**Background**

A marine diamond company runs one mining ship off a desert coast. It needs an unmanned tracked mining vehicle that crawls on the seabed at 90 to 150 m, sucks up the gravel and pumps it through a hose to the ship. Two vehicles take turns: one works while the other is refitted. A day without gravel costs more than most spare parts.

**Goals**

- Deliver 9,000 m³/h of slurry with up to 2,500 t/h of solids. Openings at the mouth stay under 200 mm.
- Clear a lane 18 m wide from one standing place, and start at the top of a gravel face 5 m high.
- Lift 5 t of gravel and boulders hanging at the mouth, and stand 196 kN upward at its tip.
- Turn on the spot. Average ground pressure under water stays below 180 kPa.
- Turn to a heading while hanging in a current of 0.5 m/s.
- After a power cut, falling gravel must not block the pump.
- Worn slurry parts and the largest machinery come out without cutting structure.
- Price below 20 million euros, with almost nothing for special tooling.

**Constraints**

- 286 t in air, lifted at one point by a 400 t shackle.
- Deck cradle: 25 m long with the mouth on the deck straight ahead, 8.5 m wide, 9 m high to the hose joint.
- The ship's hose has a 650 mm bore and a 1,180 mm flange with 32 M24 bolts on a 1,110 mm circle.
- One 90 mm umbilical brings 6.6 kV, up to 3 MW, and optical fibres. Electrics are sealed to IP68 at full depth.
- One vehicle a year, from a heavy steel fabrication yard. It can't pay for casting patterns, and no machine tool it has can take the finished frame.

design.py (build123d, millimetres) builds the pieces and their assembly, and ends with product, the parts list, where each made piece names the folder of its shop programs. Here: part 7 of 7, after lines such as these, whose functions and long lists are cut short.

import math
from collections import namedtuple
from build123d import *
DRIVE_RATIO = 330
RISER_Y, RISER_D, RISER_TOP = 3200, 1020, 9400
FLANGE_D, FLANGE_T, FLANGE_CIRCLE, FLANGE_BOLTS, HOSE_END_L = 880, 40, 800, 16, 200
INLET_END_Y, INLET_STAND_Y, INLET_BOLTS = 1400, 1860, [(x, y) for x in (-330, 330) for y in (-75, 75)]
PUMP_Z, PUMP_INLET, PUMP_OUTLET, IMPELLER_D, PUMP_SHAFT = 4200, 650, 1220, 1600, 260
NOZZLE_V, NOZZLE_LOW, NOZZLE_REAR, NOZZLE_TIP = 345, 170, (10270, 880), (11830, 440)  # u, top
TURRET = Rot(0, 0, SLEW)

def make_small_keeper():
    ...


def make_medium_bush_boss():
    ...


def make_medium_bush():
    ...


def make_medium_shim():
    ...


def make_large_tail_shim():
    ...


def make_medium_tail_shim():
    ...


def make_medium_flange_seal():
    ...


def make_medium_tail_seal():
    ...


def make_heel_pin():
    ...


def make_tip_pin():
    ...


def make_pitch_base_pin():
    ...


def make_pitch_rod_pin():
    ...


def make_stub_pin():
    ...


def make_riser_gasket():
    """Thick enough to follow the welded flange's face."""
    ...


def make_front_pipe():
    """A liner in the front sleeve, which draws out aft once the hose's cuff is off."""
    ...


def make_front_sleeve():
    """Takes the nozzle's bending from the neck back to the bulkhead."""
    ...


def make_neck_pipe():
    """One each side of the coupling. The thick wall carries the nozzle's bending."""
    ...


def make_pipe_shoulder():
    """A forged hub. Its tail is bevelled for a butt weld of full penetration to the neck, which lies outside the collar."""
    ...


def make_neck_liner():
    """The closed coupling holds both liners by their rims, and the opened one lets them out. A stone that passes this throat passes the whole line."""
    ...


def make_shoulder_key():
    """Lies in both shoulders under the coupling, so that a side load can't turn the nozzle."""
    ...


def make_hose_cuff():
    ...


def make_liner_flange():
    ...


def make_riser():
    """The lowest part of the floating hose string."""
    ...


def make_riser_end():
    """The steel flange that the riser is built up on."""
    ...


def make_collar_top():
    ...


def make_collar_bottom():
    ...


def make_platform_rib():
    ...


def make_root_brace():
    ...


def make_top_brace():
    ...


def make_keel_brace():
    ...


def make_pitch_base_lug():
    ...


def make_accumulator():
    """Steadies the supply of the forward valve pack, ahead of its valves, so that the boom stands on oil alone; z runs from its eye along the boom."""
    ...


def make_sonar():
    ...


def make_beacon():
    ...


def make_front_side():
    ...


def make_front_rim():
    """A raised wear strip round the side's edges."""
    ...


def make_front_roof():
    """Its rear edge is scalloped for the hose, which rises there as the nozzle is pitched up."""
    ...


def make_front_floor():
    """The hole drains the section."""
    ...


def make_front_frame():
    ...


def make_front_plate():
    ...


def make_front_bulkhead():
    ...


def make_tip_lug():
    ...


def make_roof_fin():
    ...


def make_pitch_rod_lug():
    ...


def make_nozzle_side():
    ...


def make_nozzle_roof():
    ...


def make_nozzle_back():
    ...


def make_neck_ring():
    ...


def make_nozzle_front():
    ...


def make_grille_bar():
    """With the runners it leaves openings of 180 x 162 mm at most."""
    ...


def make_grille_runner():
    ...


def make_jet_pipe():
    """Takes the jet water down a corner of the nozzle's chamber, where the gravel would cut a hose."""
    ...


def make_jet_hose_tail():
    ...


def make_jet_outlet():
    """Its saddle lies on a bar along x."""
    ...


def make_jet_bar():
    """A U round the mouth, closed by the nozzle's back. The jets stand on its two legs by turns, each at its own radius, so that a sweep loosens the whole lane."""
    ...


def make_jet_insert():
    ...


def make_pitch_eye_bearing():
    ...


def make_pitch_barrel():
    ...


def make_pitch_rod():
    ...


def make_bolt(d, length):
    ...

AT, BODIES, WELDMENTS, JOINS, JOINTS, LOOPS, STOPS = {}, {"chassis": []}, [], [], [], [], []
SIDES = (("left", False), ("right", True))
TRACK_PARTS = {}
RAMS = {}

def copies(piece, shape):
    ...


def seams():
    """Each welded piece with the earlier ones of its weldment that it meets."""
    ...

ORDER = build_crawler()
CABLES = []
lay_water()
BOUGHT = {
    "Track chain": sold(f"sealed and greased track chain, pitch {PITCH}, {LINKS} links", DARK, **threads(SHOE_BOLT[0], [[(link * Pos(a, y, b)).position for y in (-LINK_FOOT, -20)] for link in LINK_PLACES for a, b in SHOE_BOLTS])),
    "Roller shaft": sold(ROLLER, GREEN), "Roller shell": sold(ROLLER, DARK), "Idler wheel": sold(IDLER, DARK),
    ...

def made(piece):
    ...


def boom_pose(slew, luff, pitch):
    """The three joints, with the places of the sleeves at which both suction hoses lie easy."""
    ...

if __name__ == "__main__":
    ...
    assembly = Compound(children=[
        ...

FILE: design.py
        *copies("Platform rib", make_platform_rib()),  # Platform rib
        *copies("Root brace", make_root_brace()),  # Root brace
        *copies("Top brace", make_top_brace()),  # Top brace
        *copies("Keel brace", make_keel_brace()),  # Keel brace
        *copies("Pitch base lug", make_pitch_base_lug()),  # Pitch base lug
        *copies("Medium bush boss", make_medium_bush_boss()),  # Medium bush boss
        *copies("Medium bush", make_medium_bush()),  # Medium bush
        *copies("Medium shim", make_medium_shim()),  # Medium shim
        *copies("Large tail shim", make_large_tail_shim()),  # Large tail shim
        *copies("Medium tail shim", make_medium_tail_shim()),  # Medium tail shim
        *copies("Medium flange seal", make_medium_flange_seal()),  # Medium flange seal
        *copies("Medium tail seal", make_medium_tail_seal()),  # Medium tail seal
        *copies("Accumulator", make_accumulator()),  # Accumulator
        *copies("Stub pin", make_stub_pin()),  # Stub pin
        *copies("Small keeper", make_small_keeper()),  # Small keeper
        *copies("Sonar", make_sonar()),  # Sonar
        *copies("Beacon", make_beacon()),  # Beacon
        *copies("Heel pin", make_heel_pin()),  # Heel pin
        *copies("Front frame", make_front_frame()),  # Front frame
        *copies("Front floor", make_front_floor()),  # Front floor
        *copies("Front bulkhead", make_front_bulkhead()),  # Front bulkhead
        *copies("Front sleeve", make_front_sleeve()),  # Front sleeve
        *copies("Front pipe", make_front_pipe()),  # Front pipe
        *copies("Liner flange", make_liner_flange()),  # Liner flange
        *copies("Neck pipe", make_neck_pipe()),  # Neck pipe
        *copies("Neck liner", make_neck_liner()),  # Neck liner
        *copies("Front plate", make_front_plate()),  # Front plate
        *copies("Front side", make_front_side()),  # Front side
        *copies("Front roof", make_front_roof()),  # Front roof
        *copies("Front rim", make_front_rim()),  # Front rim
        *copies("Pipe shoulder", make_pipe_shoulder()),  # Pipe shoulder
        *copies("Tip lug", make_tip_lug()),  # Tip lug
        *copies("Pitch rod lug", make_pitch_rod_lug()),  # Pitch rod lug
        *copies("Roof fin", make_roof_fin()),  # Roof fin
        *copies("Hose cuff", make_hose_cuff()),  # Hose cuff
        *copies("Tip pin", make_tip_pin()),  # Tip pin
        *copies("Pitch barrel", make_pitch_barrel()),  # Pitch barrel
        *copies("Pitch rod", make_pitch_rod()),  # Pitch rod
        *copies("Pitch eye bearing", make_pitch_eye_bearing()),  # Pitch eye bearing
        *copies("Pitch base pin", make_pitch_base_pin()),  # Pitch base pin
        *copies("Pitch rod pin", make_pitch_rod_pin()),  # Pitch rod pin
        *copies("Nozzle back", make_nozzle_back()),  # Nozzle back
        *copies("Neck ring", make_neck_ring()),  # Neck ring
        *copies("Shoulder key", make_shoulder_key()),  # Shoulder key
        *copies("Nozzle side", make_nozzle_side()),  # Nozzle side
        *copies("Jet bar", make_jet_bar()),  # Jet bar
        *copies("Jet pipe", make_jet_pipe()),  # Jet pipe
        *copies("Jet outlet", make_jet_outlet()),  # Jet outlet
        *copies("Jet hose tail", make_jet_hose_tail()),  # Jet hose tail
        *copies("Nozzle roof", make_nozzle_roof()),  # Nozzle roof
        *copies("Nozzle front", make_nozzle_front()),  # Nozzle front
        *copies("Grille runner", make_grille_runner()),  # Grille runner
        *copies("Grille bar", make_grille_bar()),  # Grille bar
        *copies("Jet insert", make_jet_insert()),  # Jet insert
        *copies("Collar bottom", make_collar_bottom()),  # Collar bottom
        *copies("Collar top", make_collar_top()),  # Collar top
        *copies("Riser gasket", make_riser_gasket()),  # Riser gasket
        *copies("Riser end", make_riser_end()),  # Riser end
        *copies("Riser", make_riser()),  # Riser
        *copies("Bolt M24x100", make_bolt(24, 100)),  # Bolt M24x100
    ])

    NOZZLE_POINT = list((TURRET * Pos(0, -NOZZLE_TIP[0], NOZZLE_LOW)).position)
    product = {
        "name": "Twin-track seabed diamond crawler",
        "yearly": 1,
        "pieces": {piece: BOUGHT.get(piece) or made(piece) for piece in AT},
        "bodies": BODIES,
        # Every bolt and screw is tightened to torque with a thread-locking compound. The grommets are bonded in.
        # Fillet welds have a leg of 0.7 x the thinner plate; plates of 60 mm and more are preheated.
        "joins": JOINS + seams(),
        "joints": sorted(JOINTS, key=lambda joint: {"slew": 0, "luff": 1, "pitch": 2}.get(joint["name"], 3)),
        "stops": STOPS,
        "loops": LOOPS,
        "couples": [couple for side, parts in TRACK_PARTS.items() for couple in (
            {"follows": f"{side} idler", "drive": f"{side} track", "between": [parts["idler"], parts["sprocket"]], "belt": parts["chain"]},
            {"follows": f"{side} track motor", "drive": f"{side} track", "ratio": -DRIVE_RATIO, "between": [parts["rotor"], parts["hub"]], "unit": True})],
        # Slew, luff and pitch have two cylinders each. One is named, the ratings are those of the pair at 250 bar, and the brake is their load-holding valves
        "drives": [
            *[{"joint": f"{side} track", "by": [parts["motor"], parts["rotor"]], "rated": 550_000, "peak": 590_000, "speed": 12, "brake": True} for side, parts in TRACK_PARTS.items()],
            {"joint": "slew", "by": RAMS["Slew"], "rated": 900_000, "peak": 1_800_000, "speed": 4, "brake": True},
            {"joint": "luff", "by": RAMS["Luff"], "rated": 4_800_000, "peak": 6_300_000, "speed": 1.5, "brake": True},
            {"joint": "pitch", "by": RAMS["Pitch"], "rated": 740_000, "peak": 1_100_000, "speed": 4, "brake": True},
            *[{"joint": f"{kind.lower()} sleeve", "by": [f"{kind} barrel-1", f"{kind} sleeve-1"], "rated": 90_000, "peak": 150_000, "speed": 100, "brake": True} for kind in ("Heel", "Tip")],
            {"joint": "pump", "by": ["Motor stator-1", "Motor rotor-1"], "rated": 54_500, "peak": 76_000, "speed": 2520},
            *[{"joint": f"{side} thruster", "by": [f"Thruster-{k}", f"Propeller-{k}"], "rated": 1190, "peak": 1400, "speed": 3600} for k, (side, _) in enumerate(SIDES, 1)]],
        "tools": [{"on": "Nozzle front-1", "at": NOZZLE_POINT, "payload_kg": 5000}],  # an estimate of the gravel and boulders that hang in the nozzle
        "rolls": {"along": [0, -1, 0], "wheels": [[f"{side} track", parts["sprocket"]] for side, parts in TRACK_PARTS.items()]},
        "digs": ["Nozzle side-1", "Nozzle side-2"],
        # Supply: the ship's breakers and speed drive feed 6.6 kV, 330 A down the umbilical (90) to the termination box, with separate cores for
        #   the dredge motor (cable 70, 250 A), each hydraulic power unit (45, 26 A), the jet pump (35, 8 A) and the transformer (30, 2.2 A).
        #   An interlock between the ship's breakers keeps one hydraulic power unit off while the dredge motor runs.
        # 230 V, 63 A: the transformer feeds the three lamps (16, 1 A each), and through the termination box (25) each pod (20, 2 A, with its fibre and stop pair).
        # Earth: each power cable has an earth core. The termination box's earth bar has its own lead (16) to a lug on the deck, and each pod's can has a lug of its own.
        #   Straps (16) bond the turret to the deck, the boom to the turret and the front section to the boom.
        # 24 V, 12.5 A: each pod's power supply feeds its valve board and controller (5), the sonar (right, 16) or the beacon (left, 16), and one telescope's servo valve (12, 1 A).
        #   The telescope's cable also brings its transducer and takes its set-point: the heel's at the left pod, the tip's at the right.
        # Each valve board has twelve drivers for coils of 0.8 A, and reaches its side's two packs by a cable each (20). Forward pack: two coils each for the slew, luff and pitch
        #   cylinder. Aft pack: two each for track motor and thruster, one for the brake release, and one for the grease pump (left) or the dump valve (right).
        # Sensors: each cylinder's stroke transducer and each track's speed pickup reach their valve pack (12), and by screened pairs in the pack's cable the controller's inputs. Heading, tilt and leak sensors
        #   are in the controller; the motors' winding and bearing sensors run in their own cables. Each pod has a depth sensor through its lid (5), an altimeter (12) and a slurry pressure sensor (12):
        #   suction at the left pod, discharge at the right.
        # Stop: the button on the ship opens the breakers, and by the stop pair drops each board's relay: the valves centre, the brakes set, the holding valves lock the boom and the dump valve opens.
        # Oil: tank (110) to power unit, on to both packs and back (60); 40 to slew, luff and thruster, 28 to pitch, 50 to the track, 20 to its brake and to the accumulator, 16 to the dump valve.
        #   Each accumulator feeds a telescope, which returns to the forward pack (20).
        #   The compensators (50) and the case drains of track motor and thruster (25) go straight to the tank. Eight hoses join the forward packs: pressure, return, and both lines of slew, luff
        #   and pitch (slew crossed over in the right pack). So each pair of cylinders stands at one pressure, and either side's pump, pod and valves work the whole boom.
        # Grease goes to the upper kingpin (10), and by a block in the turret (12) to the lower kingpin, the heel pins and the tip pins (10). Jet water goes to the nozzle (63), and to both telescopes' flush rings (28).
        "cables": CABLES,
        "order": ORDER,
        # Each dowelled pair is set true and bolted, then drilled and reamed as one, and marked as a pair; so too each final drive's flange with its seat.
        "tolerances": {"together": [["Idler stop", "Inner front plate"], ["Idler stop", "Outer front plate"], ["Front column foot", "Front deck"]]},
        "show": [
            {"move": {**boom_pose(0, 24, -20), "left thruster": 360, "right thruster": 360}, "seconds": 1},
            {"move": {**boom_pose(55, 24, -20), "roll": 1800, "pump": 360}, "seconds": 1.5},
            {"move": {**boom_pose(55, 0, 0), "pump": 720}, "seconds": 0.8},
            *[{"move": {**boom_pose(slew, 0, 0), "pump": 360 * turns}, "seconds": 0.5, "steady": True} for turns, slew in enumerate((35, 15, -5, -25), 3)],
            {"move": {**boom_pose(0, 0, 0), "pump": 2520}, "seconds": 0.7}],
        "spec": {"grams": 286_000_000, "volts": 6600, "watts": 3_000_000, "ip": 68,
                 "loads": [{"on": "Nozzle front-1", "newtons": 196_000, "way": [0, 0, 1], "at": NOZZLE_POINT}, {"in": "Discharge pipe-1", "bar": 7}],
                 "flows": [{"of": "sea water", "bar": 7, "in": [0, INLET_END_Y - HOSE_END_L + 20, PUMP_Z], "out": [0, RISER_Y, RISER_TOP - 20], "bore": 400}]},
    }
